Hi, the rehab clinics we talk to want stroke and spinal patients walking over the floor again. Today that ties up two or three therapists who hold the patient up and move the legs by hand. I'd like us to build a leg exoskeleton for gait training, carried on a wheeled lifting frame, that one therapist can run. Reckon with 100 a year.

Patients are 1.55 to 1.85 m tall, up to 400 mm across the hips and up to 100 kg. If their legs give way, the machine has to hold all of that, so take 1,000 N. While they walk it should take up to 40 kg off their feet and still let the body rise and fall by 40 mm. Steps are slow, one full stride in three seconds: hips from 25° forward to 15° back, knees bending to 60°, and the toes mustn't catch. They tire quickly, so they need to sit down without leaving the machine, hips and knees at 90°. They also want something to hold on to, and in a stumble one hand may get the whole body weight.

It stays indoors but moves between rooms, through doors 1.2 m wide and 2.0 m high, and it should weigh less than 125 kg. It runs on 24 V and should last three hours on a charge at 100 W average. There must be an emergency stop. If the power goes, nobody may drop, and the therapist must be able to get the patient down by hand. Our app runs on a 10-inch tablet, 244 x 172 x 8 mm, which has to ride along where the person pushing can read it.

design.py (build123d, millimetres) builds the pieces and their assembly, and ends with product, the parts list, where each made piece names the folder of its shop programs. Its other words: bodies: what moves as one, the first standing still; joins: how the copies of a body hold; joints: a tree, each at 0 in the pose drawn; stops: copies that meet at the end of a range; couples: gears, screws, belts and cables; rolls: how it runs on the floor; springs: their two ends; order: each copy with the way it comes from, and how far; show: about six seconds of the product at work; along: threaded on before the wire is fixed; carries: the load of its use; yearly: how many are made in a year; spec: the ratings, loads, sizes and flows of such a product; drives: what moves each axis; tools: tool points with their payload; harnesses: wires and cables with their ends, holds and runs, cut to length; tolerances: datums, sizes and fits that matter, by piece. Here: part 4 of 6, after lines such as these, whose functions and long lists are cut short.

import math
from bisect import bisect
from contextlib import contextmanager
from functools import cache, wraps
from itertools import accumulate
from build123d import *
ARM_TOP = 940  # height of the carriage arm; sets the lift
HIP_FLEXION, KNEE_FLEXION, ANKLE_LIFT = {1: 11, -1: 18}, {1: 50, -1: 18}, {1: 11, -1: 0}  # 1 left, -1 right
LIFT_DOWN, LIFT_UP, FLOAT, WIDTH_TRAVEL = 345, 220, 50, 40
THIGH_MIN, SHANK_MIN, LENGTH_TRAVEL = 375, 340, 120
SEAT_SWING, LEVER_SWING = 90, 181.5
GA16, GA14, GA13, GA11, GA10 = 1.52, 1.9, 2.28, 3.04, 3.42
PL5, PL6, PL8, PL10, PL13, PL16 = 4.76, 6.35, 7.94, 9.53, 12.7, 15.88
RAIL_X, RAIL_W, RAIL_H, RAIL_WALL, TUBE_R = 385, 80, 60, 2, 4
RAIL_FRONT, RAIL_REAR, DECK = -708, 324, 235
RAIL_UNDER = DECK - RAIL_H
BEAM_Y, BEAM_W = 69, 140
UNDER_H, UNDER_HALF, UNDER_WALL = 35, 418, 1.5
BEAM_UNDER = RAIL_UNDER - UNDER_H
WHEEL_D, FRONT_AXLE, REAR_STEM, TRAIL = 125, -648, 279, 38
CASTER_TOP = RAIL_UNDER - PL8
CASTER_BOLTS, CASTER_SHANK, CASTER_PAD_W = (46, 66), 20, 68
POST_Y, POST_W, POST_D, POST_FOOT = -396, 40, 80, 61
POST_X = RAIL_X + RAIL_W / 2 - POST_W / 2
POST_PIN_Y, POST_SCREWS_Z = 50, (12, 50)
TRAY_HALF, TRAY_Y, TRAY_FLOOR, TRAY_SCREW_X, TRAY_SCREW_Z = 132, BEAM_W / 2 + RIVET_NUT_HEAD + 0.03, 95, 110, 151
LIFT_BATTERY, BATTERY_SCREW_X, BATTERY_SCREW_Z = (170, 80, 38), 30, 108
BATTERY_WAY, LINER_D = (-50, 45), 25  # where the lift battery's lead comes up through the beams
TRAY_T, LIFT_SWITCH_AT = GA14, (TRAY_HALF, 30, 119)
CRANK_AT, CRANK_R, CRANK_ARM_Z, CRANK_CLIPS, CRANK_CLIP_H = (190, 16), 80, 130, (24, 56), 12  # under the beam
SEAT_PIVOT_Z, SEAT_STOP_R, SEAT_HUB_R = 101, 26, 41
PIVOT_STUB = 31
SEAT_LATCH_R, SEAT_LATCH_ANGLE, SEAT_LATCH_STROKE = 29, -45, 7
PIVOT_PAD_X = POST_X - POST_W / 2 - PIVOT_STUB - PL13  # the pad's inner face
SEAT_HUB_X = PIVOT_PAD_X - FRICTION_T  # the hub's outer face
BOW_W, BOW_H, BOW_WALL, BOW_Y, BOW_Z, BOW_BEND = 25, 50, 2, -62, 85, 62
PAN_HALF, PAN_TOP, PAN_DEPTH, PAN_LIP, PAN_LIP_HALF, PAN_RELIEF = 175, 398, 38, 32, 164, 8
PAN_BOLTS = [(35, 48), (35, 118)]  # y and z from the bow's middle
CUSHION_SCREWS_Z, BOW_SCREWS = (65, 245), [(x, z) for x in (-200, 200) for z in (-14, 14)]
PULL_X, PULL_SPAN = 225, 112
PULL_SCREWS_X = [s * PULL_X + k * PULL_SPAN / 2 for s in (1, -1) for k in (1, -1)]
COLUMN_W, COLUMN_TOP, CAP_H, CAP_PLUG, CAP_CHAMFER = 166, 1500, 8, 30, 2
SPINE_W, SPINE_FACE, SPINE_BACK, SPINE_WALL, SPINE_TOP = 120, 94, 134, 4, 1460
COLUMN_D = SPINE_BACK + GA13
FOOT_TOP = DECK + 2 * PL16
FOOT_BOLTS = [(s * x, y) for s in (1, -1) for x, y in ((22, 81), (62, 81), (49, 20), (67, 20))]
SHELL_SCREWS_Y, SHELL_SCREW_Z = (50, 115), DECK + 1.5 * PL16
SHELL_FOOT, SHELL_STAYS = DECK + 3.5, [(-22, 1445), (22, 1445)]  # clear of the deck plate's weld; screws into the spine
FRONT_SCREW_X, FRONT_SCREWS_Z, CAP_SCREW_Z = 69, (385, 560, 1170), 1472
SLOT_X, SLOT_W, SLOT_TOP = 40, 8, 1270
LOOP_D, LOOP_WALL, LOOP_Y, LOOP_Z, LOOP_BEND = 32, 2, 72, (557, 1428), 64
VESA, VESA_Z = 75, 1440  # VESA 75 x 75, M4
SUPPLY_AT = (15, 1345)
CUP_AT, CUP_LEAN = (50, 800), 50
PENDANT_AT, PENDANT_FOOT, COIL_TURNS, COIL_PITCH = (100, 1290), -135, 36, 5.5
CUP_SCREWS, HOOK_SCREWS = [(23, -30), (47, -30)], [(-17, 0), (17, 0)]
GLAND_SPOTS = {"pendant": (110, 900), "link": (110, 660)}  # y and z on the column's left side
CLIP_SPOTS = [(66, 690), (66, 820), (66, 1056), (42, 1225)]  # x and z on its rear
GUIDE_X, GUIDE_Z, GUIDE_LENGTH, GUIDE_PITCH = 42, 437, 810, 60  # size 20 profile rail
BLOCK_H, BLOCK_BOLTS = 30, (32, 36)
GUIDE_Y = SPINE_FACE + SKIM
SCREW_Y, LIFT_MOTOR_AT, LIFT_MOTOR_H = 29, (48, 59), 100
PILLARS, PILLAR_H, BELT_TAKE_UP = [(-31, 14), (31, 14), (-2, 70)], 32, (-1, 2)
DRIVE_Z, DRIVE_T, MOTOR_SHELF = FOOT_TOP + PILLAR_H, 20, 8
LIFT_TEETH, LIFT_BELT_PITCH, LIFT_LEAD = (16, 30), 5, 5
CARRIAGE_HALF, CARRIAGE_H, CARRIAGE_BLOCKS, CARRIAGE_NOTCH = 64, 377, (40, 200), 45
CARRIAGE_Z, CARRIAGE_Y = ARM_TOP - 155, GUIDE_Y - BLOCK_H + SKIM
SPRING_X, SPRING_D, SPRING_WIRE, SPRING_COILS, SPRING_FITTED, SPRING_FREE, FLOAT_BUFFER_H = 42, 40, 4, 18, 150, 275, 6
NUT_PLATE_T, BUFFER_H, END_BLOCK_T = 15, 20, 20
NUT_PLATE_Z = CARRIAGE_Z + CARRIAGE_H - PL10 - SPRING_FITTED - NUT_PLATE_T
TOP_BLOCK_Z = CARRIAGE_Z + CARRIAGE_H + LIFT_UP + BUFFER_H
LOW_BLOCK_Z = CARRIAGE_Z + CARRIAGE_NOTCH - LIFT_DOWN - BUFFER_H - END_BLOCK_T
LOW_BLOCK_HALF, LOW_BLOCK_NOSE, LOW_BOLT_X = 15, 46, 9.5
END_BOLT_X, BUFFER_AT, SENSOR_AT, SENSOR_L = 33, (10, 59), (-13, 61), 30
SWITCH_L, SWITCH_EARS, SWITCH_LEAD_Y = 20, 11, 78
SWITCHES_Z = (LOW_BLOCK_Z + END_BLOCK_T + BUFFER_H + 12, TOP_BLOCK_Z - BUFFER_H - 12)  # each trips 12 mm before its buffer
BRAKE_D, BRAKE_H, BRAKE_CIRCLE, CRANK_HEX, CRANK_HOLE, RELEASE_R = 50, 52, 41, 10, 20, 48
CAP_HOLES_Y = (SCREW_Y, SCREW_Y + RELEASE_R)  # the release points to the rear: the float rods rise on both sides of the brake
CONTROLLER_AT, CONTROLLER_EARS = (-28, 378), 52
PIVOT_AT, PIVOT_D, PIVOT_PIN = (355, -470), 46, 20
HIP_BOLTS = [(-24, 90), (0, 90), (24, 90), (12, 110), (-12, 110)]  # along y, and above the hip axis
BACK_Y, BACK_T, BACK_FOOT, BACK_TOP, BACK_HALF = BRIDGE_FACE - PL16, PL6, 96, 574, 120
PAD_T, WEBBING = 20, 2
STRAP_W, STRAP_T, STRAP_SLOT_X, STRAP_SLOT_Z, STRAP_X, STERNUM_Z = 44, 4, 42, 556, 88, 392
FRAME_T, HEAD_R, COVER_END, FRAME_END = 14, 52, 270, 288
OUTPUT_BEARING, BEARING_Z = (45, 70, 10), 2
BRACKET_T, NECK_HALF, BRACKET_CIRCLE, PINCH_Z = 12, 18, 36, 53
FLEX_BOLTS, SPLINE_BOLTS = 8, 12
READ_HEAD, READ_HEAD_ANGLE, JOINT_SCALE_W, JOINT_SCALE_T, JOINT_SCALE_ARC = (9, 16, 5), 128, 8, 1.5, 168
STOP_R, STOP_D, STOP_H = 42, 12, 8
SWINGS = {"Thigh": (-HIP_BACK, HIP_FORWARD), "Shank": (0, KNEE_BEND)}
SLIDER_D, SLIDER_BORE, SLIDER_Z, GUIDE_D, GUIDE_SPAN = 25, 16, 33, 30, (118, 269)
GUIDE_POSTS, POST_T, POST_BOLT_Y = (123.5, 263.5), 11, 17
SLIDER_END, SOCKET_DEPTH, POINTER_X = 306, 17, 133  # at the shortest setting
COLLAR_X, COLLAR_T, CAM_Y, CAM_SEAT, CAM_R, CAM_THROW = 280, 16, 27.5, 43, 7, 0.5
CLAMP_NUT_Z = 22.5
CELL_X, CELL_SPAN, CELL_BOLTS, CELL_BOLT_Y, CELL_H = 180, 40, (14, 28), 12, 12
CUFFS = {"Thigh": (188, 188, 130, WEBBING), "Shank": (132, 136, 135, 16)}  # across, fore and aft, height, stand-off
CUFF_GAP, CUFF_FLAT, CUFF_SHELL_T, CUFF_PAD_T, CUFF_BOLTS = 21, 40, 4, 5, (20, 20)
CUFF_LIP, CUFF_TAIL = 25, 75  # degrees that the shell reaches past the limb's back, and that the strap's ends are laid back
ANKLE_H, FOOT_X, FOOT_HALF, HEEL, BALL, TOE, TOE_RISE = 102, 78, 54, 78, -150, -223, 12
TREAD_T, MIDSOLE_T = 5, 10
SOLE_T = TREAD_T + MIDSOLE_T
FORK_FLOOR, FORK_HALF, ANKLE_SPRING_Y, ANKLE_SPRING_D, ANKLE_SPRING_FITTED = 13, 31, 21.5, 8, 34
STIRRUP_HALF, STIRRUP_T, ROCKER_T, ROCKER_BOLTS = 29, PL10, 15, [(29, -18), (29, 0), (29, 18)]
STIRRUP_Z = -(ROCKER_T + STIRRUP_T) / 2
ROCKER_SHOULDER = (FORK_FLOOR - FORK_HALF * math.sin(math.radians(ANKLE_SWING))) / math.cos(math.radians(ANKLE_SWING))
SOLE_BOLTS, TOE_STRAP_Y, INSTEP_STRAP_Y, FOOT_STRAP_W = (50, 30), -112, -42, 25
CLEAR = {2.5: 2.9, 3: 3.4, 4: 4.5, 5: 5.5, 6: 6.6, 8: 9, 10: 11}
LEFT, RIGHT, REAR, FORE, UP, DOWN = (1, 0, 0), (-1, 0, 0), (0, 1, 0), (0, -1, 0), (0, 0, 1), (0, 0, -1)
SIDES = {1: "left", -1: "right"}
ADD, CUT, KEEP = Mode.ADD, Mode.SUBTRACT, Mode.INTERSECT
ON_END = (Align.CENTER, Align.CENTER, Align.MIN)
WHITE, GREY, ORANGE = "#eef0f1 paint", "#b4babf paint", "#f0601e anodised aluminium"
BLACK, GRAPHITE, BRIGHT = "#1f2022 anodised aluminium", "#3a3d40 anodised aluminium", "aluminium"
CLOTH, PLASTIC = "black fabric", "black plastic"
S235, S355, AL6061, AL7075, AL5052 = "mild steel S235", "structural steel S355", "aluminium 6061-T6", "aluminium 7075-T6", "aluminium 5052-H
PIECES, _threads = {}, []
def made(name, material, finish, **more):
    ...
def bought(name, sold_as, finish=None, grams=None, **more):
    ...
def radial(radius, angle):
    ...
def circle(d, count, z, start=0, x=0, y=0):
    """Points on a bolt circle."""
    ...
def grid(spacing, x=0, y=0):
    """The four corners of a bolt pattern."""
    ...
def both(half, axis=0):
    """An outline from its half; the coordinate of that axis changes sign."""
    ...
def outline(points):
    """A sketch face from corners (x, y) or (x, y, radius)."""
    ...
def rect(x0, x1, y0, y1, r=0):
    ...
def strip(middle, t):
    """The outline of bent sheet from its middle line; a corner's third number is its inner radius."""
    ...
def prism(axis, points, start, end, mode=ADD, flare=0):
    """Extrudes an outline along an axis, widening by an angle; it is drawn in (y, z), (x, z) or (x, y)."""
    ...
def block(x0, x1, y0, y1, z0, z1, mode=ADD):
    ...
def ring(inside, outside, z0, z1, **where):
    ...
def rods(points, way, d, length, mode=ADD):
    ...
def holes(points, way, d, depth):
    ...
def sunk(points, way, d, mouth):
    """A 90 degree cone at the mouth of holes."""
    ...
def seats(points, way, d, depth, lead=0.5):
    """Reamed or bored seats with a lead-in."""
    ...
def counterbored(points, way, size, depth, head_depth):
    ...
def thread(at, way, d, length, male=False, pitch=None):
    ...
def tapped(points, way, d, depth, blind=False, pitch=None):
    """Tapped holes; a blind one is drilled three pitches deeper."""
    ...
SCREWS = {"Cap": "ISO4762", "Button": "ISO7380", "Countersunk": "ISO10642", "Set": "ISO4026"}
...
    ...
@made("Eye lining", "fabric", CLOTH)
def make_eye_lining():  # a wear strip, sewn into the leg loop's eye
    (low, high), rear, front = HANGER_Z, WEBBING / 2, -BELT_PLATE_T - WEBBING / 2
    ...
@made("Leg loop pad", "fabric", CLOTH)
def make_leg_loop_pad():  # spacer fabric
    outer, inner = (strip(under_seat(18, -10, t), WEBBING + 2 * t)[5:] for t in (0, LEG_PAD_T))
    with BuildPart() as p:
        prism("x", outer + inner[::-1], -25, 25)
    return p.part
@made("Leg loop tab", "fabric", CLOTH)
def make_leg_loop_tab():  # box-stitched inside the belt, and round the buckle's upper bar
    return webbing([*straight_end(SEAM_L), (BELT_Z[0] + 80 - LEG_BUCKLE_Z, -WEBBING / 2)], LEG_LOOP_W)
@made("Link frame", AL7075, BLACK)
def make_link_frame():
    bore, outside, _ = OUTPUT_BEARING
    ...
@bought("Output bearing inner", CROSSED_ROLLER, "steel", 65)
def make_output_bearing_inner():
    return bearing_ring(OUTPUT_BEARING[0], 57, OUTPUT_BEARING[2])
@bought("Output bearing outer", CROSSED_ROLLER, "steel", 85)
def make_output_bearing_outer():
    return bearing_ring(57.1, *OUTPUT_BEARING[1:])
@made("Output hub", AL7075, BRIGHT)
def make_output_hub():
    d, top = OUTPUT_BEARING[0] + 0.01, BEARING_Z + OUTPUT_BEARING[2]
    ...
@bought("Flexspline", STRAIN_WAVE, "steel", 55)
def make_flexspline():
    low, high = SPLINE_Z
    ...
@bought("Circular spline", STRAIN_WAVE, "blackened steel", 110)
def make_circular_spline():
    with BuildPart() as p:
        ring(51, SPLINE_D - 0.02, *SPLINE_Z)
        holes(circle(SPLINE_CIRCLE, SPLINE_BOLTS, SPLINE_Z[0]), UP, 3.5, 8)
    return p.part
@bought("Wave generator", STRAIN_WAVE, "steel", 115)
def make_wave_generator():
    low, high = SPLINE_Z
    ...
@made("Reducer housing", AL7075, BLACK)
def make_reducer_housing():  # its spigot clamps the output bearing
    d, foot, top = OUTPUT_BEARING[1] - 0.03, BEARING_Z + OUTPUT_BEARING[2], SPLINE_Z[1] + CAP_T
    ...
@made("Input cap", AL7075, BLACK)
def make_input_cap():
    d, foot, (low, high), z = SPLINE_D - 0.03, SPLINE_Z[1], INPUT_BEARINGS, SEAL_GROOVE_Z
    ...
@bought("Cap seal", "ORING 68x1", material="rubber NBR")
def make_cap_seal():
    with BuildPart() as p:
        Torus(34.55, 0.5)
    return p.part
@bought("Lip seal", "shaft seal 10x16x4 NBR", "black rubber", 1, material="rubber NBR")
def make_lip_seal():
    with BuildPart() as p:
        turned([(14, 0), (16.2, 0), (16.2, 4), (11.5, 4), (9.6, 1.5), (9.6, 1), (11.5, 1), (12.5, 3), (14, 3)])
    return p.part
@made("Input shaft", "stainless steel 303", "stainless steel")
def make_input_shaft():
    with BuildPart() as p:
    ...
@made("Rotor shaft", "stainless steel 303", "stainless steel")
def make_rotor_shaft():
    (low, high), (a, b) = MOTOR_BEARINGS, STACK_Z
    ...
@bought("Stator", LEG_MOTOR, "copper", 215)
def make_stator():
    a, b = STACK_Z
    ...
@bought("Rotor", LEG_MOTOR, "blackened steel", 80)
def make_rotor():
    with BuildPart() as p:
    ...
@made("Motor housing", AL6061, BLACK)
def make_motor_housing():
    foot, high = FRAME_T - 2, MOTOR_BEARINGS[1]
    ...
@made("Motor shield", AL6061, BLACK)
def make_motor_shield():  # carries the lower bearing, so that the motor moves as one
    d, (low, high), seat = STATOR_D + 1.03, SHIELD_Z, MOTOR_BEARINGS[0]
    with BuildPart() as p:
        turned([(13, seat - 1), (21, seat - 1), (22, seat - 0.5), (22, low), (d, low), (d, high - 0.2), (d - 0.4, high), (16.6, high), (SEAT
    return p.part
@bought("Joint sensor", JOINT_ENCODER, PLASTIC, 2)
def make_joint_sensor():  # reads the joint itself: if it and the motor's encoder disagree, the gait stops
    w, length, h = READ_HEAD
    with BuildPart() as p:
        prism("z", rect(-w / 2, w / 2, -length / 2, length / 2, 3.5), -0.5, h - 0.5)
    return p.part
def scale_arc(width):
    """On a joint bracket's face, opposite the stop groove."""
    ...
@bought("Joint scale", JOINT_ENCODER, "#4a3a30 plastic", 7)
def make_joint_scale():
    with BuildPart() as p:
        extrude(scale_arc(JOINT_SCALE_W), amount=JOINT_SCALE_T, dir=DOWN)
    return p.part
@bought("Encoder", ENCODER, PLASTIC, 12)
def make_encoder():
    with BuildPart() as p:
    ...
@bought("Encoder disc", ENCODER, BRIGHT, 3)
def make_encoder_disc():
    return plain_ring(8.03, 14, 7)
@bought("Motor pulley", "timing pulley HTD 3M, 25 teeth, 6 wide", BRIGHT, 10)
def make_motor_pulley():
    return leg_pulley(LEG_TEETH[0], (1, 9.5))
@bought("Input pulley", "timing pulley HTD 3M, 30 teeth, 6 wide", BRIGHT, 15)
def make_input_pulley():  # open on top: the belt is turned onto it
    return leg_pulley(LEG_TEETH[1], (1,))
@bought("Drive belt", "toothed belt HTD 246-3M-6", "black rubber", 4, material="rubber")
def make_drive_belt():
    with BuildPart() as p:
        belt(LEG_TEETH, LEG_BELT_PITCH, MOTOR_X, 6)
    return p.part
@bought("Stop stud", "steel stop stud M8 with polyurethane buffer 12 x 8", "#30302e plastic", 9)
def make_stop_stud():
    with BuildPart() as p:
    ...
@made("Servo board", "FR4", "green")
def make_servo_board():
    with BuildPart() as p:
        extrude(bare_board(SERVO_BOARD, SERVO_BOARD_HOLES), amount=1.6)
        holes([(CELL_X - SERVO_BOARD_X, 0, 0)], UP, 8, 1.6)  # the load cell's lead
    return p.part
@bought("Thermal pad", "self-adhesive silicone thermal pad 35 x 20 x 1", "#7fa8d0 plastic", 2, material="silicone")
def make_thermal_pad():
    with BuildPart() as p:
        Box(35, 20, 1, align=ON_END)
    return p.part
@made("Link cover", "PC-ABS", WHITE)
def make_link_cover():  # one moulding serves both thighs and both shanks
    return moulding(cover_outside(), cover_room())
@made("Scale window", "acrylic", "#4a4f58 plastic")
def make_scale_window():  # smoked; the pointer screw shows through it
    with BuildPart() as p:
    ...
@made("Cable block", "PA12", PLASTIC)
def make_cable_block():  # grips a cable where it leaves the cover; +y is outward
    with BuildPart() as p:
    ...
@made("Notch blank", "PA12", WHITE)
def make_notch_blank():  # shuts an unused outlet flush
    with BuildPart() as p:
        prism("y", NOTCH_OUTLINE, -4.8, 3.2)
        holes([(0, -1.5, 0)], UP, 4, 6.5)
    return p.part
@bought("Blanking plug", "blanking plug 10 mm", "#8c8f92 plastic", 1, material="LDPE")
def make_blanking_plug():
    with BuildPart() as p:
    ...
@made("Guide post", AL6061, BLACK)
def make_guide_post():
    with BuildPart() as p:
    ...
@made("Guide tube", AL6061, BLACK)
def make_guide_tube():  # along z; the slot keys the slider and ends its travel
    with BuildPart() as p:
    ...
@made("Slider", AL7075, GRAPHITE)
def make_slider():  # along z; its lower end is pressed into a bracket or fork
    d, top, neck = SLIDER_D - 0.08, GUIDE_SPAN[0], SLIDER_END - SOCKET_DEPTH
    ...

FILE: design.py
@made("Clamp collar", AL7075, BLACK)
def make_clamp_collar():
    top, half = CAM_Z - 1, COLLAR_T / 2
    with BuildPart() as p:
        prism("x", [(-22, FRAME_T), (21, FRAME_T), (21, CLAMP_NUT_Z, 1.8), (CAM_Y + 7, CLAMP_NUT_Z, 1), (CAM_Y + 7, CAM_SEAT, 1), (14, CAM_SEAT, 5), (7, top, 12), (-16.5, top, 16), (-16.5, SLIDER_Z - 1, 3), (-22, SLIDER_Z - 4, 2)], -half, half)
        seats([(half, 0, SLIDER_Z)], RIGHT, SLIDER_D, COLLAR_T)
        block(-half, half, 0, CAM_Y + 8, SLIDER_Z - 1.75, SLIDER_Z + 1.75, CUT)
        holes([(0, CAM_Y, CAM_SEAT)], DOWN, CLEAR[5], CAM_SEAT - CLAMP_NUT_Z)
        tapped([(0, s * POST_BOLT_Y, FRAME_T) for s in SIDES], UP, 5, 9, True)
    return p.part


CAM_WASHER_T = 1.2
CAM_Z = CAM_SEAT + CAM_WASHER_T + CAM_R + CAM_THROW


@bought("Cam washer", "quick-release saddle washer 5.3 x 15 x 2", "brass", 2, material="brass C360")
def make_cam_washer():
    with BuildPart() as p:
        ring(5.3, 15, 0, 2)
        holes([(-8, 0, CAM_WASHER_T + CAM_R + 2 * CAM_THROW)], LEFT, 2 * (CAM_R + 2 * CAM_THROW), 16)
    return p.part


@bought("Eye bolt", "DIN 444 eye bolt M5x35", "stainless steel", 9)
def make_eye_bolt():
    with BuildPart() as p:
        rods([(-3, 0, 0)], LEFT, 12, 6)
        rods([(0, 0, 0)], DOWN, 5, 35)
        holes([(-3, 0, 0)], LEFT, 5.05, 6)
        thread((0, 0, -19), DOWN, 5, 16, male=True)
    return p.part


@made("Cam lever", AL6061, ORANGE)
def make_cam_lever():  # shut, its cam stands a little past dead centre
    half = COLLAR_T / 2
    with BuildPart() as p:
        prism("x", [(0, CAM_R - CAM_THROW), (-46, CAM_R - CAM_THROW, 25), (-60, -1, 2), (-58, -5, 2), (-45, 1, 20), (-34, 1, 5), (-30, -1, 2), (-22, -1, 2), (-18, 1, 5), (-9, 1, 3.5), (-4, -6)], -half, half)
        rods([(-half, 0.05, -CAM_THROW)], LEFT, 2 * CAM_R, COLLAR_T)
        prism("z", rect(-3.3, 3.3, -8, 14), -10, 10, CUT)
        for s in SIDES:
            seats([(s * half, 0, 0)], (-s, 0, 0), 4.98, half, 0.3)
    return p.part


# ---- Joint brackets: each holds a drive's output hub; x = 0 on that joint's axis

def output_seat():
    """The boss that pilots the hub; the hub stays 0.3 off its floor, so that the screws clamp the bearing's inner ring."""
    ring(0, 52, -1, BEARING_Z)
    seats([(0, 0, BEARING_Z)], DOWN, OUTPUT_BEARING[0] + 0.03, BEARING_Z + 2.3)
    counterbored(circle(BRACKET_CIRCLE, FLEX_BOLTS, -1 - BRACKET_T, 22.5), UP, 5, BRACKET_T, 5.2)


def bracket_plate(head):
    """A disc as large as the link's head, and a neck up to the outline given."""
    with BuildSketch() as s:
        Circle(HEAD_R)
        add(outline(both([(0, head[0][1]), *head], 1)))
        fillet([v for v in s.vertices() if abs(math.hypot(v.X, v.Y) - HEAD_R) < 0.01 and v.X < 0], 10)
    return Pos(0, 0, -1 - BRACKET_T) * s.sketch


def stop_groove(limb):
    """The stop stud runs in it and meets its ends. The link covers it, so that nothing can be caught."""
    half = (SWINGS[limb][1] - SWINGS[limb][0]) / 2 - math.degrees(0.4 / STOP_R)
    with BuildSketch() as s:
        with BuildLine(mode=Mode.PRIVATE):
            track = CenterArc((0, 0), STOP_R, -half, 2 * half)
        SlotArc(track, STOP_D + 0.8)
    return s.sketch


@made("Hip bracket", AL7075, GRAPHITE)
def make_hip_bracket():
    with BuildPart() as p:
        extrude(bracket_plate([(-100, 34, 6), (-118, 16, 5)]), amount=BRACKET_T, dir=UP)
        extrude(stop_groove("Thigh"), amount=STOP_H + 0.5, dir=DOWN, mode=CUT)
        extrude(scale_arc(JOINT_SCALE_W + 0.1), amount=JOINT_SCALE_T, dir=DOWN, mode=CUT)
        output_seat()
        holes([(-z, y, -1) for y, z in HIP_BOLTS], DOWN, CLEAR[6], BRACKET_T)
    return p.part


KNEE_SLIT = ((SLIDER_END - THIGH_MIN - SOCKET_DEPTH, -1.75, SLIDER_Z), (SLIDER_END - THIGH_MIN, 1.75, PINCH_Z + 8))


@made("Knee bracket", AL7075, GRAPHITE)
def make_knee_bracket():  # its socket is slit, and a screw draws it shut on the slider
    low = SLIDER_END - THIGH_MIN
    top, middle = low - SOCKET_DEPTH, low - SOCKET_DEPTH / 2
    with BuildPart() as p:
        extrude(bracket_plate([(top, NECK_HALF)]), amount=BRACKET_T, dir=UP)
        extrude(stop_groove("Shank"), amount=STOP_H + 0.5, dir=DOWN, mode=CUT)
        extrude(scale_arc(JOINT_SCALE_W + 0.1), amount=JOINT_SCALE_T, dir=DOWN, mode=CUT)
        prism("x", both([(NECK_HALF, -1), (NECK_HALF, PINCH_Z + 8, 2)]), top, low)
        output_seat()
        seats([(top, 0, SLIDER_Z)], LEFT, SLIDER_D, SOCKET_DEPTH)
        block(*(v for ends in zip(*KNEE_SLIT) for v in ends), CUT)
        counterbored([(middle, NECK_HALF, PINCH_Z)], FORE, 6, NECK_HALF, 8)
        tapped([(middle, -NECK_HALF, PINCH_Z)], REAR, 6, NECK_HALF - 1.75)
        holes([(middle, 0, -1 - BRACKET_T)], UP, 6, BRACKET_T + SLIDER_Z)
    return p.part


# ======================================================================== Ankle and foot

@made("Ankle fork", AL7075, BLACK)
def make_ankle_fork():  # x = 0 on the ankle's axis, z = 0 on the slider's
    top = SLIDER_END - SHANK_MIN - SOCKET_DEPTH
    with BuildPart() as p:
        prism("z", both([(top, FORK_HALF, 2), (-FORK_FLOOR, FORK_HALF), (-FORK_FLOOR, 11, 3.5), (11, 11, 11)], 1), -16, 16)
        block(-FORK_FLOOR, 12, -FORK_HALF, FORK_HALF, -ROCKER_T / 2 - 0.1, ROCKER_T / 2 + 0.1, CUT)
        for s in SIDES:
            seats([(0, 0, s * 16)], (0, 0, -s), 9.98, 16)
        seats([(top, 0, 0)], LEFT, SLIDER_D, SOCKET_DEPTH)
        holes([(top + SOCKET_DEPTH / 2, 0, 16)], DOWN, 6, 32)
        wells = [(top, s * ANKLE_SPRING_Y, 0) for s in SIDES]  # each takes a spring and the screw that sets the foot's angle at rest
        holes(wells, LEFT, 10, -top - FORK_FLOOR)
        tapped(wells, LEFT, 12, 20)
    return p.part


@bought("Ankle spring", "polyurethane rod spring 8 x 35, 90 Shore A", "#b8402a plastic", 2, material="polyurethane")
def make_ankle_spring():  # as fitted, 1 mm short of free
    with BuildPart() as p:
        Cylinder(ANKLE_SPRING_D / 2, ANKLE_SPRING_FITTED, align=ON_END)
    return p.part


@bought("Ankle bush", "steel-backed PTFE plain bearing bush 10 x 12 x 15", "steel", 4, material="steel")
def make_ankle_bush():
    return plain_ring(10.04, 12.04, ROCKER_T)


@made("Ankle rocker", AL7075, BLACK)
def make_ankle_rocker():  # its shoulders carry the springs and meet the fork at the ends of the swing
    with BuildPart() as p:
        with BuildSketch() as s:
            add(outline(both([(-ROCKER_SHOULDER, FORK_HALF), (13, STIRRUP_HALF, 20), (42, STIRRUP_HALF, 6)], 1)))
            Circle(11.5)
            fillet([v for v in s.vertices() if v.X < 0 and 5 < abs(v.Y) < 12], 3.5)
        extrude(amount=ROCKER_T / 2, both=True)
        seats([(0, 0, ROCKER_T / 2)], DOWN, 12, ROCKER_T, 0.3)
        tapped([(x, y, ROCKER_T / 2) for x, y in ROCKER_BOLTS], DOWN, 6, ROCKER_T)
    return p.part


@made("Stirrup", AL6061, BLACK)
def make_stirrup():
    sole = ANKLE_H - SOLE_T + STIRRUP_T / 2
    crank, middle = 30, -SLIDER_Z - FOOT_X
    with BuildPart() as p:
        prism("y", strip([(13, STIRRUP_Z), (sole - crank, STIRRUP_Z, 29), (sole, STIRRUP_Z - crank, 29), (sole, middle - 38)], STIRRUP_T), -STIRRUP_HALF, STIRRUP_HALF)
        holes([(x, y, -ROCKER_T / 2) for x, y in ROCKER_BOLTS], DOWN, CLEAR[6], STIRRUP_T)
        tapped([(sole - STIRRUP_T / 2, y, middle + z) for z, y in grid(SOLE_BOLTS)], LEFT, 4, STIRRUP_T)
    return p.part


def sole_layer(z, t, rear, front):
    """A layer of the foot, z above the floor: round at the heel, turned up and round at the toe."""
    rise, roll = math.radians(TOE_RISE), 160 - z - t
    corner = BALL + (z + t / 2) * math.tan(rise / 2)
    toe = Plane((0, corner, z + t / 2), x_dir=LEFT, z_dir=(0, math.sin(rise), math.cos(rise)))
    path = [(rear, z + t / 2), (front, z + t / 2)] if front > BALL else [(rear, z + t / 2), (corner, z + t / 2, roll), tuple(toe.from_local_coords((0, TOE - BALL, 0)))[1:]]
    with BuildPart() as p:
        prism("x", strip(path, t), -FOOT_HALF, FOOT_HALF)
        if rear == HEEL:
            fillet(p.faces().sort_by(Axis.Y)[-1].edges().filter_by(Axis.Z), 45)
        if front == TOE:
            fillet(p.faces().sort_by(Axis.Y)[0].edges().sort_by(SortBy.LENGTH)[:2], 50)
    return p.part


@made("Footplate", AL5052, BLACK)
def make_footplate():  # the origin lies on the floor under the ankle
    with BuildPart() as p:
        add(sole_layer(SOLE_T, PL5, HEEL, TOE))
        spots = [(x, y, SOLE_T + PL5) for x, y in grid(SOLE_BOLTS)]
        holes(spots, DOWN, CLEAR[4], PL5)
        sunk(spots, DOWN, CLEAR[4], 9)
    return p.part


@made("Heel sole", "rubber", "black rubber")
def make_heel_sole():
    return sole_layer(TREAD_T, MIDSOLE_T, HEEL, STIRRUP_HALF + 1)


@made("Mid sole", "rubber", "black rubber")
def make_mid_sole():
    return sole_layer(TREAD_T, MIDSOLE_T, INSTEP_STRAP_Y - FOOT_STRAP_W / 2 - 1, TOE_STRAP_Y + FOOT_STRAP_W / 2 + 1)


@made("Toe sole", "rubber", "black rubber")
def make_toe_sole():
    return sole_layer(TREAD_T, MIDSOLE_T, TOE_STRAP_Y - FOOT_STRAP_W / 2 - 1, TOE)


@made("Tread", "rubber", "black rubber")
def make_tread():  # unbroken from heel to toe, under stirrup and straps
    return sole_layer(0, TREAD_T, HEEL, TOE)


FOOT_STRAP_X, FOOT_STRAP_R, TOE_STRAP_TOP, ANKLE_BAND_Z = FOOT_HALF + 3, 34, 77, (62, 100)
INSTEP_W, INSTEP_LEAN, INSTEP_ROOT_Z, INSTEP_REACH = 38, 35, 45, 76
INSTEP_FLAT = FOOT_STRAP_X + WEBBING / 2 - FOOT_STRAP_R


@made("Toe strap", "fabric", CLOTH)
def make_toe_strap():  # goes round the footplate; one end is sewn to its buckle, and the other is pulled tight
    end = curved_end(FOOT_STRAP_X - WEBBING / 2 - FOOT_STRAP_R, FOOT_STRAP_R, 85)
    return webbing(both([*end, (FOOT_STRAP_X, -WEBBING / 2, FOOT_STRAP_R), (FOOT_STRAP_X, SOLE_T - WEBBING / 2 - TOE_STRAP_TOP, 2)]), FOOT_STRAP_W)


@made("Side strap", "fabric", CLOTH)
def make_side_strap():  # passes under the footplate, and holds ankle band and instep straps down
    return webbing(both([(FOOT_STRAP_X, ANKLE_BAND_Z[1]), (FOOT_STRAP_X, SOLE_T - WEBBING / 2, 2)]), FOOT_STRAP_W)


@made("Instep strap", "fabric", CLOTH)
def make_instep_strap():  # one from each side; buckled over the instep, they draw the heel down and back into the ankle band
    x = FOOT_STRAP_X + WEBBING
    return webbing([*curved_end(INSTEP_FLAT, FOOT_STRAP_R, 88), (x, -WEBBING / 2, FOOT_STRAP_R), (x, -INSTEP_REACH)], INSTEP_W)


@made("Instep pad", "fabric", CLOTH)
def make_instep_pad():  # under the buckle
    z, r, bend = -WEBBING - STRAP_T / 2, FOOT_STRAP_R - STRAP_T, 45
    reach = (r + STRAP_T / 2) * math.tan(math.radians(bend / 2))
    out, down = radial(reach + 1, bend)
    with BuildPart() as p:
        prism("y", strip(both([(INSTEP_FLAT + reach + out, z - down), (INSTEP_FLAT + reach, z, r)]), STRAP_T), -25, 25)
    return p.part


@made("Ankle band", "fabric", CLOTH)
def make_ankle_band():  # padded; round the heel from one side strap to the other, and open in front for the shoe
    x = FOOT_STRAP_X - WEBBING / 2 - STRAP_T / 2
    with BuildPart() as p:
        prism("z", strip(both([(x, INSTEP_STRAP_Y - FOOT_STRAP_W / 2), (x, HEEL - 6 - STRAP_T / 2, 38)]), STRAP_T), *ANKLE_BAND_Z)
    return p.part


@made("Heel strap", "fabric", CLOTH)
def make_heel_strap():
    y = HEEL - 6 + WEBBING / 2
    with BuildPart() as p:
        prism("x", strip([(y - 40, SOLE_T + PL5 + WEBBING / 2), (y, SOLE_T + PL5 + WEBBING / 2, 6), (y, ANKLE_BAND_Z[1])], WEBBING), -19, 19)
    return p.part


# ======================================================================== Cuffs; x = 0 on the load cell's free end, the shell lies toward +y

@bought("Cuff load cell", "single-point load cell 1 kN, 350 ohm bridge", BRIGHT, 55)
def make_cuff_load_cell():  # x = 0 on its fixed end; it reads the limb's push fore and aft
    with BuildPart() as p:
        prism("y", [(-12, 0), (12, 0), (12, -1), (CELL_SPAN + 8, -1), (CELL_SPAN + 8, -CELL_H), (CELL_SPAN - 8, -CELL_H), (CELL_SPAN - 8, 1 - CELL_H), (-12, 1 - CELL_H)], -19, 19)
        holes([(CELL_SPAN / 2 + 2, s * 6, 0) for s in SIDES], DOWN, 16, CELL_H)
        holes([(x, y, 0) for x, y in grid(CELL_BOLTS)], DOWN, CLEAR[5], CELL_H)
        tapped([(CELL_SPAN, s * CELL_BOLT_Y, -CELL_H) for s in SIDES], UP, 5, CELL_H - 1)
    return p.part


def cuff_sizes(limb):
    """Its middle in z, its half sizes along z and y, and its corner radius."""
    across, deep, _, _ = CUFFS[limb]
    return -CUFF_GAP - across / 2, across / 2, deep / 2, (across - CUFF_FLAT) / 2


def cuff_bolts(limb, y):
    return [(x, y, z) for x, z in grid(CUFF_BOLTS, y=cuff_sizes(limb)[0])]


CELL_SCREWS = [(0, s * CELL_BOLT_Y, -CELL_H - PL6) for s in SIDES]


def cuff_bracket(limb, width):
    middle, _, deep, r = cuff_sizes(limb)
    y, z = deep + CUFFS[limb][3], -CELL_H - PL6 / 2
    with BuildPart() as p:
        prism("x", strip([(-22, z), (y + PL6 / 2, z, max(r - 4, 51)), (y + PL6 / 2, middle - 20)], PL6), -width / 2, width / 2)
        holes(CELL_SCREWS, UP, CLEAR[5], PL6)
        sunk(CELL_SCREWS, UP, CLEAR[5], 11.2)
        tapped(cuff_bolts(limb, y + PL6), FORE, 4, PL6)
    return p.part


def shell_outline(limb):
    """The shell backs the limb outside and behind only. Pad and strap close the rest, so that the thigh's takes 140 to 200 mm."""
    middle, half, deep, r = cuff_sizes(limb)
    a, b, reach = half - CUFF_SHELL_T / 2, deep - CUFF_SHELL_T / 2, (r - CUFF_SHELL_T / 2) * math.tan(math.radians(CUFF_LIP / 2))
    corner, (inward, forward), r = middle - CUFF_FLAT / 2 - reach, radial(reach + 3, CUFF_LIP), r - CUFF_SHELL_T
    return strip([(1, middle + a), (b, middle + a, r), (b, corner, r), (b - forward, corner - inward)], CUFF_SHELL_T)


def cuff_shell(limb):
    deep, height = cuff_sizes(limb)[2], CUFFS[limb][2] - 50
    with BuildPart() as p:
        prism("x", shell_outline(limb), -height / 2, height / 2)
        holes(cuff_bolts(limb, deep - CUFF_SHELL_T), REAR, CLEAR[4], CUFF_SHELL_T)
        sunk(cuff_bolts(limb, deep - CUFF_SHELL_T), REAR, CLEAR[4], 9)
    return p.part


def cuff_pad(limb):
    middle, half, deep, r = cuff_sizes(limb)
    half, deep = half - CUFF_SHELL_T, deep - CUFF_SHELL_T
    with BuildPart() as p:
        prism("x", [(y, z, radius) for z, y, radius in loop(middle - half, middle + half, -deep, deep, r - CUFF_SHELL_T, CUFF_PAD_T, 6)], -CUFFS[limb][2] / 2, CUFFS[limb][2] / 2)
        fillet([edge for edge in p.edges().filter_by(Axis.Y) if abs(edge.center().Z - middle) < CUFF_FLAT / 4], 15)
    return p.part


def cuff_strap(limb):
    """It goes right round shell and limb, and the shell's four screws clamp it to the bracket. The inner end is sewn to the buckle, and the outer one is pulled tight."""
    _, half, deep, r = cuff_sizes(limb)
    flat, front, rear = CUFF_FLAT / 2, -WEBBING / 2, CUFF_SHELL_T - 2 * deep - 1.5 * WEBBING
    outer, inner, soft = half + WEBBING / 2, CUFF_SHELL_T - half - WEBBING / 2, r - CUFF_SHELL_T
    lip = -flat - (r + WEBBING / 2) * math.tan(math.radians(CUFF_LIP / 2))
    band = [(outer, front, r), (outer, rear, r), (lip, rear, r), (inner, rear + (lip - inner) * math.tan(math.radians(CUFF_LIP)), soft - 10), (inner, front, soft)]
    with BuildPart() as p:
        add(webbing([*curved_end(flat, r, CUFF_TAIL), *band, *other_end(curved_end(flat, soft, CUFF_TAIL))], 50))
        holes([(x, y, rear - WEBBING / 2) for x, y in grid(CUFF_BOLTS)], UP, CLEAR[4], WEBBING)
    return p.part


@made("Thigh cuff bracket", AL6061, GRAPHITE)
def make_thigh_cuff_bracket():
    return cuff_bracket("Thigh", 46)


@made("Shank cuff bracket", AL6061, GRAPHITE)
def make_shank_cuff_bracket():
    return cuff_bracket("Shank", 36)


@made("Shank cuff spacer", "PA12", "#3a3d40 plastic")
def make_shank_cuff_spacer():
    middle, _, deep, _ = cuff_sizes("Shank")
    with BuildPart() as p:
        prism("y", rect(-30, 30, middle - 19, middle + 19, 8), deep + WEBBING, deep + WEBBING + 3)
        prism("y", rect(-16, 16, middle - 17, middle + 17, 3), deep + WEBBING, deep + CUFFS["Shank"][3])
        holes(cuff_bolts("Shank", deep), REAR, CLEAR[4], CUFFS["Shank"][3])
    return p.part


@made("Thigh cuff shell", "ABS", PLASTIC)
def make_thigh_cuff_shell():
    return cuff_shell("Thigh")


@made("Shank cuff shell", "ABS", PLASTIC)
def make_shank_cuff_shell():
    return cuff_shell("Shank")


@made("Thigh cuff pad", "fabric", CLOTH)
def make_thigh_cuff_pad():  # padded spacer fabric
    return cuff_pad("Thigh")


@made("Shank cuff pad", "fabric", CLOTH)
def make_shank_cuff_pad():
    return cuff_pad("Shank")


@made("Thigh cuff strap", "fabric", CLOTH)
def make_thigh_cuff_strap():
    return cuff_strap("Thigh")


@made("Shank cuff strap", "fabric", CLOTH)
def make_shank_cuff_strap():
    return cuff_strap("Shank")


# ======================================================================== Assembly, in the order of the work

# Screws, studs and set screws in metal go in with medium thread lock, which no join names
# A seat under a bearing is drawn at the bearing's size and finished to k5

PLACES, BODIES, ORDER, JOINS, JOINTS, STOPS, COUPLES, SPRINGS, WHEELS = {}, {"frame": []}, [], [], [], [], [], [], []
_benches = [ORDER]


def facing(point, way, across=None):
    """Stands a piece on a point, with its z axis along a direction."""
    return Plane(point, x_dir=across, z_dir=way).location


def flipped(s, axis="Z"):
    """A half turn for the right side."""
    return Rot(**{axis: 180 * (s < 0)})


def join(how, copy, *others):
    JOINS.extend([copy, other, how] for other in others)
    return copy

class Site:
    """Axes on a moving body, in which pieces are placed."""

    def __init__(self, place, body):
        self.place, self.body = place, body

    def at(self, place=Location(), body=None):
        return Site(self.place * place, body or self.body)

    def point(self, *p):
        return [round(v, 4) for v in (self.place * Pos(*p)).position]

    def way(self, d):
        return [round(v, 6) for v in (self.place * Pos(*d)).position - self.place.position]

    def copy(self, name, place=Location(), body=None):
        PLACES.setdefault(name, []).append(self.place * place)
        BODIES.setdefault(body or self.body, []).append(f"{name}-{len(PLACES[name])}")
        return f"{name}-{len(PLACES[name])}"

    def step(self, copies, come=UP, travel=60, path=None, **how):
        how = how or ({"path": [self.way(d) for d in path]} if path else {"from": self.way(come), "travel": travel})
        _benches[-1].append({"put": copies, **(how if _benches[-1] else {})})
        return copies

    def put(self, name, place=Location(), come=UP, travel=60, body=None, **how):
        return self.step([self.copy(name, place, body)], come, travel, **how)[0]

    def bearing(self, name, place, inner_body, come=UP, travel=40, outer_body=None):
        return self.step([self.copy(name + " inner", place, inner_body), self.copy(name + " outer", place, outer_body)], come, travel)

    def screws(self, kind, d, length, points, way, body=None, travel=None):
        name, out = f"{kind} screw M{d}x{length}", tuple(-v for v in way)
        PIECES[name] = {"bought": f"{SCREWS[kind]} M{d}x{length}"}
        return self.step([self.copy(name, facing(p, out), body) for p in points], out, travel or length + 4)

    def inserts(self, host, points, way):
        out = tuple(-v for v in way)
        for insert in self.step([self.copy("Insert", facing(p, out)) for p in points], out, 10):
            join("press", insert, host)  # knurled, and melted in

    @contextmanager
    def group(self, name, come=UP, travel=100, **how):
        _benches.append([])
        yield
        steps = _benches.pop()
        _benches[-1].append({"group": name, "steps": steps})
        self.step(["@" + name], come, travel, **how)

    def joint(self, name, kind, moves, at, axis, limits=None, **more):
        JOINTS.append({"name": name, "type": kind, "on": self.body, "moves": moves, "at": self.point(*at), "axis": self.way(axis), **({"range": list(limits)} if limits else {}), **more})


def stop(joint, at, *between):
    STOPS.append({"joint": joint, "at": at, "between": list(between)})


FLOOR = Site(Rot(Z=-90), "frame")
ARM = FLOOR.at(Pos(0, 0, ARM_TOP), "carriage")
BACK = ARM.at(Pos(0, BACK_Y, 0))
POSTS = {s: ARM.at(facing((s * PIVOT_AT[0], PIVOT_AT[1], 0), UP, (-s * SIDE_TUBE_WAY.X, -SIDE_TUBE_WAY.Y, 0))) for s in SIDES}
LINKS, DRIVES = {}, []


def fit_base():
    """MIG-welded, powder coated, then set on its casters."""
    beam = FLOOR.put("Cross beam", Pos(0, BEAM_Y, DECK - RAIL_H / 2))
    join("weld", FLOOR.put("Deck plate", Pos(0, 0, DECK)), beam)
    rails = {s: join("weld", FLOOR.put("Side rail", Pos(s * RAIL_X, 0, DECK - RAIL_H / 2), (s, 0, 0)), beam) for s in SIDES}
    under = join("weld", FLOOR.put("Under beam", Pos(0, BEAM_Y, BEAM_UNDER + UNDER_H / 2), DOWN), beam, *rails.values())
    for s, rail in rails.items():
        for y, way in ((RAIL_FRONT, FORE), (RAIL_REAR, REAR)):
            join("weld", FLOOR.put("Rail cap", facing((s * RAIL_X, y, DECK - RAIL_H / 2), way, LEFT), way), rail)
        join("weld", FLOOR.put("Beam cap", facing((s * UNDER_HALF, BEAM_Y, BEAM_UNDER + UNDER_H / 2), (s, 0, 0), UP), (s, 0, 0)), under)
        join("weld", FLOOR.put("Front caster pad", Pos(s * RAIL_X, FRONT_AXLE, CASTER_TOP), DOWN), rail)
        join("weld", FLOOR.put("Rear caster pad", Pos(s * RAIL_X, REAR_STEM, RAIL_UNDER - PL13), DOWN), rail)
        flange = join("weld", FLOOR.put("Post flange", Pos(s * POST_X, POST_Y, RAIL_UNDER - PL5), DOWN), rail)
        FLOOR.screws("Cap", 8, 10, [(s * POST_X, POST_Y + k * POST_PIN_Y, RAIL_UNDER - PL5) for k in SIDES], UP)
        post = join("weld", FLOOR.put("Seat post", Pos(s * POST_X, POST_Y, POST_FOOT), (s, 0, 0)), flange)
        join("weld", FLOOR.put("Post cap", Pos(s * POST_X, POST_Y, POST_FOOT - GA16), DOWN, 30), post)
        stub = join("weld", FLOOR.put("Pivot stub", Pos(s * (PIVOT_PAD_X + PL13 + PIVOT_STUB / 2), POST_Y, SEAT_PIVOT_Z), (-s, 0, 0)), post)
        join("weld", FLOOR.put("Pivot pad", Pos(s * (PIVOT_PAD_X + PL13 / 2), POST_Y, SEAT_PIVOT_Z), (-s, 0, 0)), stub)
        raised_bow = POST_Y - (BOW_Z + BOW_H / 2 - SEAT_PIVOT_Z)
        join("weld", FLOOR.put("Seat stop", Pos(s * (RAIL_X - RAIL_W / 2), raised_bow, DECK - TUBE_R - PL10 / 2) * flipped(s, "Y"), (-s, 0, 0)), rail)
    for k in SIDES:
        FLOOR.screws("Button", 3, 5, [(s * POST_X, POST_Y + k * POST_D / 2, POST_FOOT + z) for s in SIDES for z in POST_SCREWS_Z], (0, -k, 0))
        FLOOR.screws("Set", 4, 4, [(s * RAIL_X + k * CASTER_PAD_W / 2, FRONT_AXLE, CASTER_TOP + PL8 / 2) for s in SIDES], (-k, 0, 0))
    for s, side in SIDES.items():
        axle, wheel = FLOOR.at(Pos(s * RAIL_X, FRONT_AXLE, WHEEL_D / 2)), f"{side} front wheel"
        *_, tyre = axle.step([axle.copy("Front caster fork"), axle.copy("Front wheel", body=wheel), axle.copy("Front tyre", body=wheel)], DOWN)
        axle.screws("Button", 6, 12, [(x, y, AXLE_TO_PLATE - 4) for x, y in grid(CASTER_BOLTS)], UP)
        axle.joint(wheel, "hinge", wheel, (0, 0, 0), LEFT)
        WHEELS.append([wheel, tyre])
        stem, swivel, wheel = FLOOR.at(Pos(s * RAIL_X, REAR_STEM, RAIL_UNDER - PL13)), f"{side} caster", f"{side} rear wheel"
        axle = stem.at(Pos(0, TRAIL, -AXLE_TO_STEM), swivel)
        twins = [axle.copy("Rear wheel", body=wheel), *(axle.copy("Rear tyre", flipped(k), wheel) for k in SIDES)]
        stem.step([stem.copy("Rear caster stem"), stem.copy("Rear caster body", body=swivel), *twins], DOWN)
        stem.joint(swivel, "hinge", swivel, (0, 0, 0), UP)
        axle.joint(wheel, "hinge", wheel, (0, 0, 0), LEFT)
        WHEELS.append([wheel, *twins[1:]])
    join("glue", FLOOR.put("Cable liner", Pos(*BATTERY_WAY, BEAM_UNDER), DOWN, 100), under)
    for k in SIDES:
        for nut in FLOOR.step([FLOOR.copy("Rivet nut", facing((s * TRAY_SCREW_X, BEAM_Y + k * BEAM_W / 2, TRAY_SCREW_Z), (0, k, 0))) for s in SIDES], (0, k, 0), 15):
            join("crimp", nut, under)
    with FLOOR.group("battery tray", DOWN, 80):
        FLOOR.put("Battery tray", Pos(0, BEAM_Y, 0))
        FLOOR.put("Lift battery", Pos(0, BEAM_Y + TRAY_Y, TRAY_FLOOR + TRAY_T), UP, 70)
        FLOOR.screws("Button", 5, 10, [(s * BATTERY_SCREW_X, BEAM_Y + TRAY_Y + TRAY_T, BATTERY_SCREW_Z) for s in SIDES], FORE)
        switch = FLOOR.at(facing(LIFT_SWITCH_AT, LEFT, UP))
        switch.put("Power switch")
        switch.put("Panel nut", Pos(0, 0, -TRAY_T - 5), path=[(0, 0, -26), (90, 0, 0)])
    for k in SIDES:
        FLOOR.screws("Button", 4, 12, [(s * TRAY_SCREW_X, BEAM_Y + k * (TRAY_Y + TRAY_T), TRAY_SCREW_Z) for s in SIDES], (0, -k, 0))
    x, y = CRANK_AT
    clips = [join("glue", FLOOR.put("Crank clip", facing((x + CRANK_ARM_Z, y + along, BEAM_UNDER), DOWN, REAR), DOWN, 30), under) for along in CRANK_CLIPS]
    join("snap", FLOOR.put("Hand crank", facing((x, y, BEAM_UNDER - CRANK_CLIP_H), LEFT, REAR), DOWN, 40), *clips)


def fit_lift():
    with FLOOR.group("spine"):
        foot = FLOOR.put("Column foot", Pos(0, 0, FOOT_TOP - PL16))
        backing = join("weld", FLOOR.put("Weld backing", Pos(0, SPINE_BACK - SPINE_WALL, FOOT_TOP)), foot)
        join("weld", FLOOR.put("Spine", Pos(0, (SPINE_FACE + SPINE_BACK) / 2, 0)), foot, backing)
    FLOOR.screws("Cap", 10, 30, [(x, y, FOOT_TOP) for x, y in FOOT_BOLTS], DOWN)
    for s in SIDES:
        FLOOR.put("Lift rail", facing((s * GUIDE_X, GUIDE_Y, GUIDE_Z + GUIDE_LENGTH / 2), FORE, LEFT), FORE, 120)
        FLOOR.screws("Cap", 5, 16, [(s * GUIDE_X, GUIDE_Y - 9, GUIDE_Z + GUIDE_LENGTH / 2 + z) for z in rail_bolts(GUIDE_LENGTH)], REAR)
    for z in SWITCHES_Z:
        FLOOR.put("Limit switch", Pos(0, SPINE_FACE, z), FORE)
        FLOOR.screws("Button", 3, 8, [(s * SWITCH_EARS, SPINE_FACE - 3, z) for s in SIDES], REAR)
    with FLOOR.group("low block", FORE, 140):
        FLOOR.put("Low block", Pos(0, 0, LOW_BLOCK_Z))
        low_buffer = FLOOR.put("Lift buffer", Pos(0, BUFFER_AT[1], LOW_BLOCK_Z + END_BLOCK_T))
    FLOOR.screws("Cap", 6, 55, [(s * LOW_BOLT_X, LOW_BLOCK_NOSE, LOW_BLOCK_Z + END_BLOCK_T / 2) for s in SIDES], REAR)
    screw, nut = FLOOR.at(Pos(0, SCREW_Y, DRIVE_Z), "lift screw"), FLOOR.at(Pos(0, SCREW_Y, NUT_PLATE_Z), "lift nut")
    motor = FLOOR.at(Pos(*LIFT_MOTOR_AT, DRIVE_Z + MOTOR_SHELF), "lift rotor")
    with FLOOR.group("lift drive", path=[(0, 0, 8), (0, -140, 0)]):
        plate = FLOOR.put("Drive plate", Pos(0, 0, DRIVE_Z))
        upper = screw.bearing("Thrust bearing", Pos(0, 0, DRIVE_T - 8), "lift screw", UP, outer_body="frame")
        spindle, ball_nut = screw.step([screw.copy("Ball screw"), nut.copy("Ball nut")])  # a tube through the empty lower seat backs the inner ring
        lower = screw.bearing("Thrust bearing", Location(), "lift screw", DOWN, outer_body="frame")  # pressed by both rings at once
        for inner, outer in (upper, lower):
            join("press", inner, spindle)
            join("press", outer, plate)
        screw.put("Bearing nut", Pos(0, 0, -6), DOWN)
        stator, rotor = motor.step([motor.copy("Lift motor", body="frame"), motor.copy("Lift motor shaft")])
        FLOOR.put("Motor nut plate", Pos(*LIFT_MOTOR_AT, DRIVE_Z), DOWN)
        FLOOR.screws("Cap", 5, 20, [(x, y, DRIVE_Z + MOTOR_SHELF + 8) for x, y in LIFT_MOTOR_BOLTS], DOWN, travel=140)
        small = motor.put("Lift motor pulley", Pos(0, 0, -26 - MOTOR_SHELF), DOWN)
        motor.screws("Set", 4, 4, [(0, -10, -16.5 - MOTOR_SHELF)], REAR)
        join("press", screw.put("Pulley key", Pos(0, 3.2, KEY_Z), REAR, 8), spindle)
        large = screw.put("Lift screw pulley", Pos(0, 0, -26), DOWN)
        screw.screws("Set", 4, 4, [(0, -8.5, -16.5)], REAR, travel=30)
        loop_of_belt = screw.put("Lift belt", facing((0, 0, -24), UP, (LIFT_MOTOR_AT[0], LIFT_MOTOR_AT[1] - SCREW_Y, 0)), body="frame", in_place="wound")
        FLOOR.step([FLOOR.copy("Drive pillar", Pos(x, y, FOOT_TOP)) for x, y in PILLARS], DOWN)
    FLOOR.screws("Cap", 6, 65, [(x, y, DRIVE_Z + DRIVE_T) for x, y in PILLARS], DOWN)
    FLOOR.put("Lift controller", Pos(CONTROLLER_AT[0], SPINE_FACE, CONTROLLER_AT[1]), RIGHT, 120)
    FLOOR.screws("Button", 4, 10, [(CONTROLLER_AT[0], SPINE_FACE - 3, CONTROLLER_AT[1] + s * CONTROLLER_EARS) for s in SIDES], REAR)
    carriage = FLOOR.at(Pos(0, 0, CARRIAGE_Z), "carriage")
    with carriage.group("carriage", UP, 700):
        back = carriage.put("Carriage plate", Pos(0, CARRIAGE_Y, 0))
        for s in SIDES:
            join("weld", carriage.put("Carriage blade", Pos(s * SLOT_X, 0, 0), FORE), back)
        shelf = join("weld", carriage.put("Carriage shelf", Pos(0, 0, CARRIAGE_H - PL10), FORE), back)
        for s in SIDES:
            join("press", carriage.put("Float bush", Pos(s * SPRING_X, SCREW_Y, CARRIAGE_H - 9.25)), shelf)
        spots = [(s * GUIDE_X, z) for s in SIDES for z in CARRIAGE_BLOCKS]
        carriage.step([carriage.copy("Rail block", facing((x, GUIDE_Y, z), FORE, LEFT)) for x, z in spots], REAR)
        carriage.screws("Button", 5, 14, [(x, CARRIAGE_Y - PL10, z) for spot in spots for x, z in grid(BLOCK_BOLTS, *spot)], REAR)
        with nut.group("float", FORE, 160):
            nut.put("Nut plate")
            for s in SIDES:
                nut.put("Float sleeve", Pos(s * SPRING_X, 0, NUT_PLATE_T))
                low_ring = nut.put("Float buffer", Pos(s * SPRING_X, 0, NUT_PLATE_T + FLOAT_SLEEVE_H))
                spring = nut.put("Float spring", Pos(s * SPRING_X, 0, NUT_PLATE_T), UP, 160)
                SPRINGS.append({"copy": spring, "from": ["lift nut", nut.point(s * SPRING_X, 0, NUT_PLATE_T)], "to": ["carriage", nut.point(s * SPRING_X, 0, NUT_PLATE_T + SPRING_FITTED)]})
        for k, s in enumerate(SIDES, 1):
            rod = join("press", nut.put("Float rod", Pos(s * SPRING_X, 0, NUT_PLATE_T), UP, 180), f"Float buffer-{k}")
            top_ring = join("press", nut.put("Float buffer", Pos(s * SPRING_X, 0, NUT_PLATE_T + FLOAT_ROD_H - FLOAT_BUFFER_H)), rod)
            nut.put("Float cap", Pos(s * SPRING_X, 0, NUT_PLATE_T + FLOAT_ROD_H))
        nut.screws("Button", 6, 12, [(s * SPRING_X, 0, NUT_PLATE_T + FLOAT_ROD_H + 3) for s in SIDES], DOWN)
    for x, y in NUT_BOLTS:
        nut.screws("Cap", 6, 20, [(x, y, -10)], UP, travel=80)
    with FLOOR.group("top block", UP, 140):
        top = FLOOR.put("Top block", Pos(0, 0, TOP_BLOCK_Z))
        top_buffer = FLOOR.put("Lift buffer", facing((*BUFFER_AT, TOP_BLOCK_Z), DOWN), DOWN)
        inner, outer = FLOOR.bearing("Bearing 6001", Pos(0, SCREW_Y, TOP_BLOCK_Z + 1), "lift screw", DOWN)
        FLOOR.put("Float sensor", Pos(*SENSOR_AT, TOP_BLOCK_Z))
    FLOOR.screws("Cap", 6, 20, [(s * END_BOLT_X, SPINE_FACE - 12, TOP_BLOCK_Z + END_BLOCK_T / 2) for s in SIDES], REAR)
    join("press", outer, top)
    join("press", inner, spindle)
    brake = FLOOR.at(Pos(0, SCREW_Y, TOP_BLOCK_Z + END_BLOCK_T))
    brake.step([brake.copy("Screw brake"), brake.copy("Screw brake release", Rot(Z=90)), *(brake.copy("Screw brake disc", Pos(0, 0, z), "lift screw") for z in (0, BRAKE_H / 2))], UP, 90)
    brake.screws("Cap", 4, 60, circle(BRAKE_CIRCLE, 3, BRAKE_H, 90), DOWN)
    FLOOR.joint("lift", "slide", "lift nut", (0, SCREW_Y, NUT_PLATE_Z), UP, (-LIFT_DOWN, LIFT_UP))
    nut.joint("float", "slide", "carriage", (0, 0, NUT_PLATE_T + SPRING_FITTED), UP, (-FLOAT, FLOAT), after={"lift": 60})
    FLOOR.joint("lift screw", "hinge", "lift screw", (0, SCREW_Y, DRIVE_Z), UP)
    FLOOR.joint("lift rotor", "hinge", "lift rotor", (*LIFT_MOTOR_AT, DRIVE_Z), UP)
    stop("lift", -LIFT_DOWN, back, low_buffer)
    stop("lift", LIFT_UP, back, top_buffer)
    stop("float", -FLOAT, shelf, low_ring)
    stop("float", FLOAT, shelf, top_ring)
    COUPLES.append({"follows": "lift screw", "drive": "lift", "ratio": -360 / LIFT_LEAD, "between": [spindle, ball_nut], "unit": True})
    COUPLES.append({"follows": "lift rotor", "drive": "lift screw", "between": [small, large], "belt": loop_of_belt})
    DRIVES.append({"joint": "lift", "by": [stator, rotor], "rated": 2600, "peak": 6000, "speed": 60, "brake": True})


def fit_column():
    half = COLUMN_W / 2
    with FLOOR.group("column shell", UP, 1300):
        shell = FLOOR.put("Column shell")
        for s in SIDES:
            for doubler in FLOOR.step([FLOOR.copy("Loop doubler", Pos(s * (half - GA13 - PL6 / 2), 0, z)) for z in LOOP_Z], path=[(-s * 30, 0, 0), (0, -140, 0)]):
                join("weld", doubler, shell)
        for spots, way in ((FLANGE_NUTS, REAR), (WALL_NUTS, RIGHT)):
            for nut in FLOOR.step([FLOOR.copy("Clinch nut", facing(spot, way)) for spot in spots], way, 10):
                join("press", nut, shell)
        for s, side in SIDES.items():
            root = FLOOR.at(Pos(s * half, LOOP_Y, sum(LOOP_Z) / 2) * flipped(s, "Y"))
            with root.group(f"{side} push loop", LEFT):
                tube = root.put("Push loop", Pos(3, 0, 0))
                for k in SIDES:
                    join("weld", root.put("Loop plug", facing((0, 0, k * LOOP_HALF), LEFT), RIGHT), tube)
            root.screws("Button", 8, 25, [(-GA13 - PL6, 0, k * LOOP_HALF) for k in SIDES], LEFT)
        FLOOR.step([FLOOR.copy("Cable gland", facing((half, y, z), LEFT)) for y, z in GLAND_SPOTS.values()], LEFT)
        FLOOR.step([FLOOR.copy("Gland nut", facing((half - GA13, y, z), RIGHT)) for y, z in GLAND_SPOTS.values()], RIGHT, 15)
    for s in SIDES:
        FLOOR.screws("Button", 5, 10, [(s * half, y, SHELL_SCREW_Z) for y in SHELL_SCREWS_Y], (-s, 0, 0))
    cap = FLOOR.put("Column cap", Pos(0, 0, COLUMN_TOP - CAP_H))
    for y in CAP_HOLES_Y:
        join("press", FLOOR.put("Crank plug", Pos(0, y, COLUMN_TOP)), cap)
    rear = FLOOR.at(Pos(0, COLUMN_D, 0))
    rear.screws("Button", 5, 8, [(x, 0, z) for x, z in SHELL_STAYS], FORE)
    rear.put("Tablet supply", Pos(SUPPLY_AT[0], 0, SUPPLY_AT[1]), REAR)
    rear.screws("Button", 4, 10, [(SUPPLY_AT[0], 3, SUPPLY_AT[1] + s * 31) for s in SIDES], FORE)
    cradle = rear.put("Tablet cradle", Pos(0, 0, VESA_Z), REAR)
    rear.screws("Cap", 4, 12, [(x, 4, z) for x, z in grid((VESA, VESA), y=VESA_Z)], FORE)
    tablet = rear.at(Pos(0, 0, VESA_Z) * TABLET_PLACE)
    join("rests", tablet.step([tablet.copy("Tablet"), tablet.copy("Tablet screen")], UP, 120)[0], cradle)
    for x, z in CLIP_SPOTS:
        join("glue", rear.put("Cable clip", Pos(x, 0, z), REAR), shell)
    cup = FLOOR.at(Pos(half, *CUP_AT))
    holder = cup.put("Remote cup", come=LEFT)
    cup.screws("Button", 3, 8, [(4, y, z) for y, z in CUP_SCREWS], RIGHT)
    join("rests", cup.at(CUP_PLACE).put("Trigger remote"), holder)
    hook = FLOOR.at(Pos(half, *PENDANT_AT))
    holder = hook.put("Pendant hook", come=LEFT)
    hook.screws("Button", 3, 8, [(4, y, z) for y, z in HOOK_SCREWS], RIGHT)
    join("rests", hook.step([hook.copy("Lift pendant"), hook.copy("Pendant coil")], path=[(0, 0, 21), (60, 0, 0)])[0], holder)
    with FLOOR.group("column front", FORE, 160):
        FLOOR.put("Column front")
        FLOOR.put("Front stiffener", Pos(0, GA16, 0), REAR)
        FLOOR.screws("Button", 3, 5, [(0, 0, z) for z in FRONT_SCREWS_Z], REAR)
    FLOOR.screws("Button", 3, 6, [(s * FRONT_SCREW_X, 0, z) for s in SIDES for z in FRONT_SCREWS_Z], REAR)
    FLOOR.screws("Button", 3, 10, [(s * FRONT_SCREW_X, 0, CAP_SCREW_Z) for s in SIDES], REAR)
    FLOOR.put("Column hatch", come=FORE)
    FLOOR.screws("Button", 3, 6, HATCH_SCREWS, REAR)


def fit_seat():
    seat = FLOOR.at(body="seat")
    bar = seat.at(Pos(0, BOW_Y, BOW_Z))
    for k, s in enumerate(SIDES, 1):
        join("glue", FLOOR.put("Friction washer", facing((s * PIVOT_PAD_X, POST_Y, SEAT_PIVOT_Z), (-s, 0, 0)), (-s, 0, 0)), f"Pivot pad-{k}")
    with seat.group("seat", DOWN, 420):
        bow = bar.put("Seat bow")
        hubs = [join("weld", seat.put("Seat hub", Pos(s * (SEAT_HUB_X - PL10 / 2), POST_Y, SEAT_PIVOT_Z), FORE), bow) for s in SIDES]
        for s in SIDES:
            join("weld", bar.put("Seat bracket", Pos(s * (PAN_HALF - GA11 - PL6 / 2), 0, 0), REAR), bow)
        pan = bar.put("Seat pan", Pos(0, BOW_W / 2, 0), FORE)
        for s in SIDES:
            bar.screws("Button", 6, 10, [(s * PAN_HALF, y, z) for y, z in PAN_BOLTS], (-s, 0, 0))
        join("glue", bar.put("Seat cushion", Pos(0, BOW_W / 2 + GA11, 0), REAR), pan)
        bar.screws("Button", 5, 10, [(0, BOW_W / 2, z) for z in CUSHION_SCREWS_Z], REAR)
        bar.screws("Button", 4, 6, [(x, -BOW_W / 2, z) for x, z in BOW_SCREWS], REAR)
        bar.step([bar.copy("Seat pull", Pos(s * PULL_X, 0, BOW_H / 2)) for s in SIDES], FORE)
        bar.screws("Cap", 5, 12, [(x, 0, BOW_H / 2 - BOW_WALL) for x in PULL_SCREWS_X], UP, travel=70)
    for s in SIDES:
        FLOOR.put("Disc springs", facing((s * (SEAT_HUB_X - PL10), POST_Y, SEAT_PIVOT_Z), (-s, 0, 0)), (-s, 0, 0), 30)
        FLOOR.put("Pivot screw", facing((s * PIVOT_PAD_X, POST_Y, SEAT_PIVOT_Z), (-s, 0, 0)), (-s, 0, 0), 40)
        pin = FLOOR.put("Shoulder screw", facing((s * PIVOT_PAD_X, POST_Y - SEAT_STOP_R, SEAT_PIVOT_Z), (-s, 0, 0)), (-s, 0, 0), 45)
    y, z = radial(SEAT_LATCH_R, SEAT_LATCH_ANGLE)
    latch = seat.at(facing((SEAT_HUB_X - PL10, POST_Y + y, SEAT_PIVOT_Z + z), RIGHT))
    barrel, bolt = latch.step([latch.copy("Seat latch"), latch.copy("Seat latch pin", body="seat latch")], UP, 40)
    legs_forward = {f"{side} {joint}": value for s, side in SIDES.items() for joint, value in (("hip", 60 - HIP_FLEXION[s]), ("knee", 30 - KNEE_FLEXION[s]))}
    FLOOR.joint("seat", "hinge", "seat", (0, POST_Y, SEAT_PIVOT_Z), LEFT, (0, SEAT_SWING), after={"seat latch": SEAT_LATCH_STROKE, **legs_forward}, holds_by=[bolt, "Pivot pad-1"])
    latch.joint("seat latch", "slide", "seat latch", (0, 0, 0), UP, (0, SEAT_LATCH_STROKE), holds_by=[barrel, bolt])
    stop("seat", 0, hubs[1], pin)
    stop("seat", SEAT_SWING, bow, "Seat stop-1")
    for stroke in (0, SEAT_LATCH_STROKE):
        stop("seat latch", stroke, bolt, barrel)
